**Product: conical reducer fitting for ultra-high vacuum**

**Who needs it and why**
- Vacuum laboratories and equipment builders need to hang a smaller pump, valve or instrument on a larger chamber port.
- A narrow connecting tube throttles the pump. They want a rigid conical passage with a standard knife-edge (CF) face at each end.

**Volume**
- 200 a year, in small batches.

**Must mate with (ISO 3669)**
- DN125CF: outside 171 mm; 18 holes of 8.4 mm on 151.6 mm; seal recess 141.8 mm; knife circle 136.3 mm.
- DN63CF: outside 114 mm; 8 holes of 8.4 mm on 92.2 mm; seal recess 82.5 mm; knife circle 77.2 mm.
- Both: knife tip 0.65 mm under the face, 20° flank, 2 mm copper gasket, M8 bolts at 20 Nm.

**Size and mass**
- Face to face: 200 to 250 mm, so that the pump clears neighbouring ports but stays within the frame.
- Mass: 4 kg at most.

**Gas flow**
- Clear way of at least 60 mm throughout.
- At least 1.5 times the molecular conductance of a plain tube with the small port's bore and the same length.

**Loads and environment**
- Vacuum down to 1e-12 mbar inside, atmosphere outside; no overpressure.
- Bakes at up to 450 °C.
- Carries a 15 kg pump in any position, its centre of mass 150 mm beyond the small face.
- Helium leak below 1e-9 mbar l/s, with no trapped gas pockets.

**Installation**
- Small end bolts to both tapped ports and through-drilled flanges.
- Room behind both ends for washers and a 13 mm ring spanner.
- The pump can be set within 5° of any wanted angle.
- Helium can reach each gasket for leak checking with the joint closed.

The designer's answer:

**1. What governs the design**

The atmosphere is a small load. Over the knife circles it pushes with 0.101 MPa × π/4 × 136.3² = 1,480 N at the large end and 475 N at the small end. The bolts are the large load. At 20 Nm an M8 bolt pulls about 20 / (0.2 × 0.008) = 12.5 kN, so 18 bolts clamp the large joint with 225 kN and eight clamp the small one with 100 kN. The flanges are sized for the bolts, and the wall between them for welding and handling.

The 15 kg pump weighs 147 N. With the fitting's own weight, it puts about 60 Nm on the large flange when the axis is horizontal.

**2. Five welded pieces**

- *Cut from solid:* a 171 mm bar 225 mm long weighs about 41 kg, for a fitting of 3.6 kg. It loses.
- *Cone welded straight into both flanges:* this saves two pieces, but a tapered end does not fill a round socket. At the small end the cone would also measure about 37.3 mm in radius at the nuts, while a 20 mm wide ring spanner reaches in to 36.1 mm.
- *Chosen:* a flange and a short straight collar at each end, with a cone between. The collars seat squarely, leave spanner room and keep the cone's welds away from the seals.

Every piece is 304L stainless steel. It outgasses little when bare and clean, its low carbon protects the weld zones through bakes, and one alloy throughout means that the pieces expand together.

**3. Length and bore**

I set the length at 225 mm, the middle of the permitted range. The cone takes 141 mm of it and runs from 127 to 70 mm outside, a half angle of 11.4°. The collars are stock tube: 127 × 3 mm with a 121 mm bore, and 70 × 2 mm with a 66 mm bore. The 66 mm neck is the narrowest place.

The long-duct formula, 12.1 D³/L in centimetres summed along the bore, gives about 350 l/s. A plain 66 mm tube gives 155 l/s. Adding the resistance of the 66 mm opening itself (397 l/s) in series leaves about 186 against 111 l/s, a ratio of 1.7.

**4. Flanges that stay flat enough to seal**

The seal sizes and the bolt torque are given; what I choose or check around them is:

- **Thickness.** The large bolts pull 7.65 mm outside the knife circle and try to dish the ring. Its resistance grows with the cube of thickness, so I make it 22 mm. The small flange, with fewer bolts and a smaller ring, is 17.5 mm.
- **Seal load.** 225 kN over 428 mm of edge is 525 N/mm; 100 kN over 243 mm is 412 N/mm. I estimate that copper needs 350 N/mm.
- **Bite.** With the faces closed the tips stand 1.3 mm apart, so each sinks 0.35 mm into the 2 mm gasket. The faces are the stop, and the edges never touch.
- **Root.** A 0.8 mm flat between flank and recess wall gives the grooving blade room to cut the flank in one pass.
- **Leak check.** Two opposed grooves, 4 mm wide and 1 mm deep, run from the rim into the recess midway between bolt holes. They end more than 1.6 mm outside the knife tip.
- **Hole chamfers.** These are only 0.3 mm, because 0.7 mm or less separates the holes from the recess.

**5. Fixed or rotatable**

A rotatable small flange would add a loose ring. The two hole patterns make it unnecessary: turning the fitting by 20° steps on the 18 holes, and the pump by 45° steps on the eight, reaches every 5°. No wanted angle is more than 2.5° away. Both flanges are fixed.

**6. Sockets without trapped gas**

Each collar sits on a shoulder 9 mm behind the sealing face. The flange is bored flush with the collar, so the torch reaches the seam from the mouth. One continuous weld there makes the seal. Outside, 10 mm stitches between the bolt holes carry bending and leave the socket gap open to air. A continuous outer weld would close that gap into a pocket.

The sockets have 0.4 mm play on diameter, enough for tube at its upper limit (+0.38 and +0.3 mm) if no socket is turned under size: the large one has only 0.02 mm to spare. A 1 mm lead-in helps the collar enter. On the small flange a 1.5 mm turned blend rises round the neck and takes the stitches.

**7. Cone wall and butt joints**

The cone is 2 mm sheet, matching the small neck. Polished to 1.8 mm and treated as a 130 × 186 mm cylinder, it buckles at 0.92 E (t/R)^2.5 / (L/R), about 70 bar hot. Yield comes first, at roughly 98 MPa × 1.8 / 65 = 2.7 MPa, or 27 bar, against 1 bar. A 4 mm wall would add nearly 0.7 kg and break the mass limit.

The cone's edges are square to the sheet, and the collar ends are bevelled to meet them. The large collar's 3 mm wall is counterbored over its last 7 mm to match the cone, so both sides of the weld melt alike.

**8. Making 200 a year**

- **Flanges:** turned from forged rings. Recess, knife edge and bore are cut in one chucking so that they run true; holes and grooves follow. Clamps hold the rim, never the edge.
- **Collars:** cut from stock tube, then turned at both ends.
- **Cone:** laser-cut ring sector, rolled along its generators, seam welded and dressed flush, ends trimmed on the lathe. This asks for one thickness and a straight taper. Forming dies do not pay at this volume.
- **Bought in:** rings, tube and sheet. Gaskets and bolts belong to the installation.

**9. Assembly**

1. Degrease all pieces.
2. Seat each collar in its flange, tack, weld inside, stitch outside.
3. Butt weld the cone to the large collar, argon purged, with full penetration.
4. Butt weld the small end on, in a fixture that holds the faces parallel and the holes in line.
5. Remove heat tint, polish with the faces covered, passivate, clean, inspect the edges and leak test.

**10. Check against the brief**

| Target | Verdict |
| --- | --- |
| ISO 3669 faces | Met: both drawn to the given sizes |
| 200–250 mm long | Met: 225 mm |
| 4 kg | Met: about 3.6 kg |
| 60 mm clear way | Met: 66 mm |
| 1.5 times the conductance | Met by calculation: about 1.7 |
| Atmosphere, 450 °C bake | Wall met by calculation: about 27 bar to yield when hot; the seals after a bake are to be tested |
| 15 kg pump | Not shown yet: the pump adds under 10 MPa in the socket welds, even with a 1 mm throat and no help from the stitches, but the bending from tightening (below) comes on top |
| Vacuum of 1e-12 mbar | To be tested on a baked fitting |
| Leak below 1e-9 mbar l/s | To be tested on each fitting |
| No trapped pockets | Met: sockets open to air |
| Tapped and through-drilled mates | Met, with the limit below |
| Washers and ring spanner | Met: bolt axes 12.3 and 11.1 mm from the collars; a 20 mm wide ring needs 10 mm, a 16 mm washer 8 mm |
| Angle within 5° | Met: 2.5° |
| Helium access | Met: two grooves per face |

Weak spots, the third of them still open:

- An M8 × 30 enters from behind the small flange with about 0.6 mm between its head and the cone, and only with a flat turned inward. Longer through bolts must come from the mate's side.
- A 16 mm washer clears the foot of the small flange's blend by only 0.6 mm.
- Tightening still dishes the flanges slightly. I estimate local bending of up to 230 MPa in the large collar and 180 MPa in the small one, against a yield near 200 MPa cold and 98 MPa in a bake. The flange's movement limits this stress, so it may settle at the first tightening. Before release, the collars and socket welds must be worked out for repeated tightening and bakes with the pump attached, then tested. If they don't settle, the flanges must be thicker, within the 0.4 kg left.
- A nicked knife edge means recutting the face or scrapping the fitting.

design.py (build123d, millimetres) builds the pieces and their assembly, and ends with product, the parts list, where each made piece names the folder of its shop programs. Its other words: bodies: what moves as one, the first standing still; joins: how the copies of a body hold; order: each copy with the way it comes from, and how far; yearly: how many are made in a year; spec: the ratings, loads, sizes and flows of such a product.

FILE: design.py
"""CF conical reducer, DN125CF to DN63CF: two fixed flanges, two collars and a cone, TIG welded."""
from math import atan2, cos, degrees, radians, sin, tan
from types import SimpleNamespace

from build123d import *


STEEL = "stainless steel 304L"
LENGTH = 225  # face to face

# Each end: flange, bolt circle and seal; mouth diameter, hub blend; the collar's tube and length.
LARGE = SimpleNamespace(od=171, thick=22, holes=18, pcd=151.6, recess=141.8, knife=136.3,
                        mouth=123, hub=0, tube=127, wall=3, collar=42)
SMALL = SimpleNamespace(od=114, thick=17.5, holes=8, pcd=92.2, recess=82.5, knife=77.2,
                        mouth=70, hub=1.5, tube=70, wall=2, collar=24)

# Common to both flanges; depths are from the sealing face
BOLT_HOLE = 8.4  # clears M8
HOLE_CHAMFER = 0.3
RIM_CHAMFER = 0.8
TIP_DEPTH = 0.65
FLOOR_DEPTH = 1.2
FLANK_ANGLE = 20  # air side of the knife edge
STEEP_ANGLE = 60  # vacuum side
ROOT_FLAT = 0.8  # left by the face-grooving blade between flank and recess wall
MOUTH_DEPTH = 5
SEAT_DEPTH = 9  # shoulder that the collar sits on
SOCKET_PLAY = 0.4  # takes tube to ASTM A269 (127 +-0.38) and EN 10357 (70 +-0.3); stays open to air
LEAD_IN, LEAD_ANGLE = 1, 20  # on the collar's end that enters the socket
HUB_LAND = 0.8  # tip of the blend round the neck, which takes the stitch welds
GROOVE_WIDTH = 4  # leak-check grooves
GROOVE_DEPTH = 1

SHEET = 2  # cone wall
WELD_BAND = 7  # the ring in the bore, where the large collar is counterbored to the cone's wall
BAND_RAMP = 1.5  # from the tube's bore out to that ring
CONE_START = SEAT_DEPTH + LARGE.collar
CONE_LENGTH = LENGTH - CONE_START - SMALL.collar - SEAT_DEPTH
TAPER = atan2((LARGE.tube - SMALL.tube) / 2, CONE_LENGTH)  # half angle
NECK_BEVEL = SMALL.wall * tan(TAPER)  # closes the butt joint with the cone
TILT = atan2((LARGE.od - SMALL.od) / 2, LENGTH - LARGE.thick)


def bore_of(end):
    """The collar's inside diameter; the flange is bored flush with it, so that their weld lies open to the mouth."""
    return end.tube - 2 * end.wall


def seal_profile(end):
    """(radius, depth) down the recess wall, over the root, up the flank to the knife tip, and down to the floor."""
    wall, tip = end.recess / 2, end.knife / 2
    root = TIP_DEPTH + (wall - ROOT_FLAT - tip) * tan(radians(FLANK_ANGLE))
    foot = tip - (FLOOR_DEPTH - TIP_DEPTH) / tan(radians(STEEP_ANGLE))
    return [(wall, 0), (wall, root), (wall - ROOT_FLAT, root), (tip, TIP_DEPTH), (foot, FLOOR_DEPTH)]


def cf_flange(end):
    """Fixed CF flange: sealing face on z = 0, tube socket toward +z."""
    rim, mouth, bore, socket = end.od / 2, end.mouth / 2, bore_of(end) / 2, (end.tube + SOCKET_PLAY) / 2
    with BuildPart() as flange:
        with BuildSketch(Plane.XZ) as section:
            Polygon((rim, end.thick), (socket, end.thick), (socket, SEAT_DEPTH), (bore, SEAT_DEPTH),
                    (bore, MOUTH_DEPTH), (mouth, MOUTH_DEPTH), (mouth, FLOOR_DEPTH),
                    *reversed(seal_profile(end)), (rim, 0), align=None)
            chamfer(section.vertices().group_by(Axis.X)[-1], RIM_CHAMFER)
            if end.hub:  # turned blend from the back face to the neck
                with Locations((socket, end.thick)):
                    Rectangle(HUB_LAND + end.hub, end.hub, align=Align.MIN)
                with Locations((socket + HUB_LAND + end.hub, end.thick + end.hub)):
                    Circle(end.hub, mode=Mode.SUBTRACT)
        revolve(axis=Axis.Z)
        # bolt holes, chamfered at both ends
        for side in (Plane.XY.reverse(), Plane.XY.offset(end.thick)):
            with Locations(side), PolarLocations(end.pcd / 2, end.holes, 180 / end.holes):
                CounterSinkHole(BOLT_HOLE / 2, BOLT_HOLE / 2 + HOLE_CHAMFER, counter_sink_angle=90)
        # two opposed leak-check grooves, from the rim into the recess, ending outside the knife tip
        with BuildSketch():
            Rectangle(end.od, GROOVE_WIDTH)
            Circle(end.recess / 2 - GROOVE_DEPTH, mode=Mode.SUBTRACT)
        extrude(amount=GROOVE_DEPTH, mode=Mode.SUBTRACT)
    return flange.part


def make_large_flange():
    return cf_flange(LARGE)


def make_small_flange():
    return cf_flange(SMALL)


def cone_edge(end, z):
    """Outer and inner corner of the cone's edge, which is square to the sheet."""
    return [(end.tube / 2, z), (end.tube / 2 - SHEET * cos(TAPER), z - SHEET * sin(TAPER))]


def socket_end(end):
    """(radius, z) from the collar's bore across its seat and up the lead-in."""
    outside = end.tube / 2
    return [(bore_of(end) / 2, 0), (outside - LEAD_IN * tan(radians(LEAD_ANGLE)), 0), (outside, LEAD_IN)]


def make_large_collar():
    """Tube from the socket (z = 0) to the cone, its weld end matched to the cone's edge."""
    crown, root = cone_edge(LARGE, LARGE.collar)
    band = LARGE.collar - WELD_BAND
    with BuildPart() as collar:
        with BuildSketch(Plane.XZ):
            Polygon(*socket_end(LARGE), crown, root, (root[0], band + BAND_RAMP), (bore_of(LARGE) / 2, band),
                    align=None)
        revolve(axis=Axis.Z)
    return collar.part


def make_cone():
    """Rolled from sheet and trimmed at both ends, large end on z = 0."""
    with BuildPart() as cone:
        with BuildSketch(Plane.XZ):
            Polygon(*reversed(cone_edge(LARGE, 0)), *cone_edge(SMALL, CONE_LENGTH), align=None)
        revolve(axis=Axis.Z)
    return cone.part


def make_small_collar():
    """Neck from the socket (z = 0) to the cone."""
    with BuildPart() as collar:
        with BuildSketch(Plane.XZ):
            Polygon(*socket_end(SMALL), (SMALL.tube / 2, SMALL.collar),
                    (bore_of(SMALL) / 2, SMALL.collar + NECK_BEVEL), align=None)
        revolve(axis=Axis.Z)
    return collar.part


HEIGHT = LARGE.od / 2 * cos(TILT) + (LARGE.thick - RIM_CHAMFER) * sin(TILT)
AXIS = Vector(cos(TILT), 0, -sin(TILT))
LARGE_FACE = Location((0, 0, HEIGHT), (0, 90 + degrees(TILT), 0))
SMALL_FACE = LARGE_FACE * Location((0, 0, LENGTH), (180, 0, 0))

if __name__ == "__main__":
    assembly = Compound(children=[
        LARGE_FACE * make_large_flange(),  # Large flange-1
        LARGE_FACE * Location((0, 0, SEAT_DEPTH)) * make_large_collar(),  # Large collar-1
        LARGE_FACE * Location((0, 0, CONE_START)) * make_cone(),  # Cone-1
        SMALL_FACE * Location((0, 0, SEAT_DEPTH)) * make_small_collar(),  # Small collar-1
        SMALL_FACE * make_small_flange(),  # Small flange-1
    ])

COPIES = ["Large flange-1", "Large collar-1", "Cone-1", "Small collar-1", "Small flange-1"]
product = {
    "name": "CF conical reducer, DN125CF to DN63CF",
    "yearly": 200,
    "pieces": {
        "Large flange": {"folder": "large_flange", "material": STEEL, "finish": "stainless steel"},
        "Large collar": {"folder": "large_collar", "material": STEEL, "finish": "stainless steel"},
        "Cone": {"folder": "cone", "material": STEEL, "finish": "stainless steel"},
        "Small collar": {"folder": "small_collar", "material": STEEL, "finish": "stainless steel"},
        "Small flange": {"folder": "small_flange", "material": STEEL, "finish": "stainless steel"},
    },
    "bodies": {"reducer": COPIES},
    "joins": [
        # No weld bead is drawn
        # TIG from the mouth, continuous in the flush bore; outside, 10 mm stitches between the bolt holes
        # carry the bending and leave the sockets open to air
        ["Large collar-1", "Large flange-1", "weld"],
        ["Small collar-1", "Small flange-1", "weld"],
        # TIG butt welds, full penetration, argon purged, in a fixture that holds the faces parallel and
        # the holes in line; the large one is polished flush outside
        ["Cone-1", "Large collar-1", "weld"],
        ["Cone-1", "Small collar-1", "weld"],
    ],
    "order": [
        {"put": ["Large flange-1"]},
        {"put": ["Large collar-1"], "from": list(AXIS), "travel": 30},
        {"put": ["Cone-1"], "from": list(AXIS), "travel": 30},
        {"group": "small end", "steps": [
            {"put": ["Small flange-1"]},
            {"put": ["Small collar-1"], "from": list(-AXIS), "travel": 30}]},
        {"put": ["@small end"], "from": list(AXIS), "travel": 30},
    ],
    "spec": {
        "mates": [["Large flange-1", "CF125 flange", list(LARGE_FACE.position), list(-AXIS)],
                  ["Small flange-1", "CF63 flange", list(SMALL_FACE.position), list(AXIS)]],
        "vacuum": COPIES, "wetted": COPIES, "mbar": 1e-12, "bar": 1, "bake_c": 450, "range_c": [-200, 450],
        "grams": 3500,
        # Venting gas. Every bar here is absolute: the fitting has no overpressure rating.
        "flows": [{"of": "nitrogen", "bar": 1, "bore": 60, "in": list(LARGE_FACE.position + AXIS * SEAT_DEPTH),
                   "out": list(SMALL_FACE.position - AXIS * SEAT_DEPTH)}],
        # The atmosphere presses from outside: at 450 C the wall yields at 27 bar and would buckle at 70.
        "loads": [{"in": "Cone-1", "bar": 1}],
    },
}
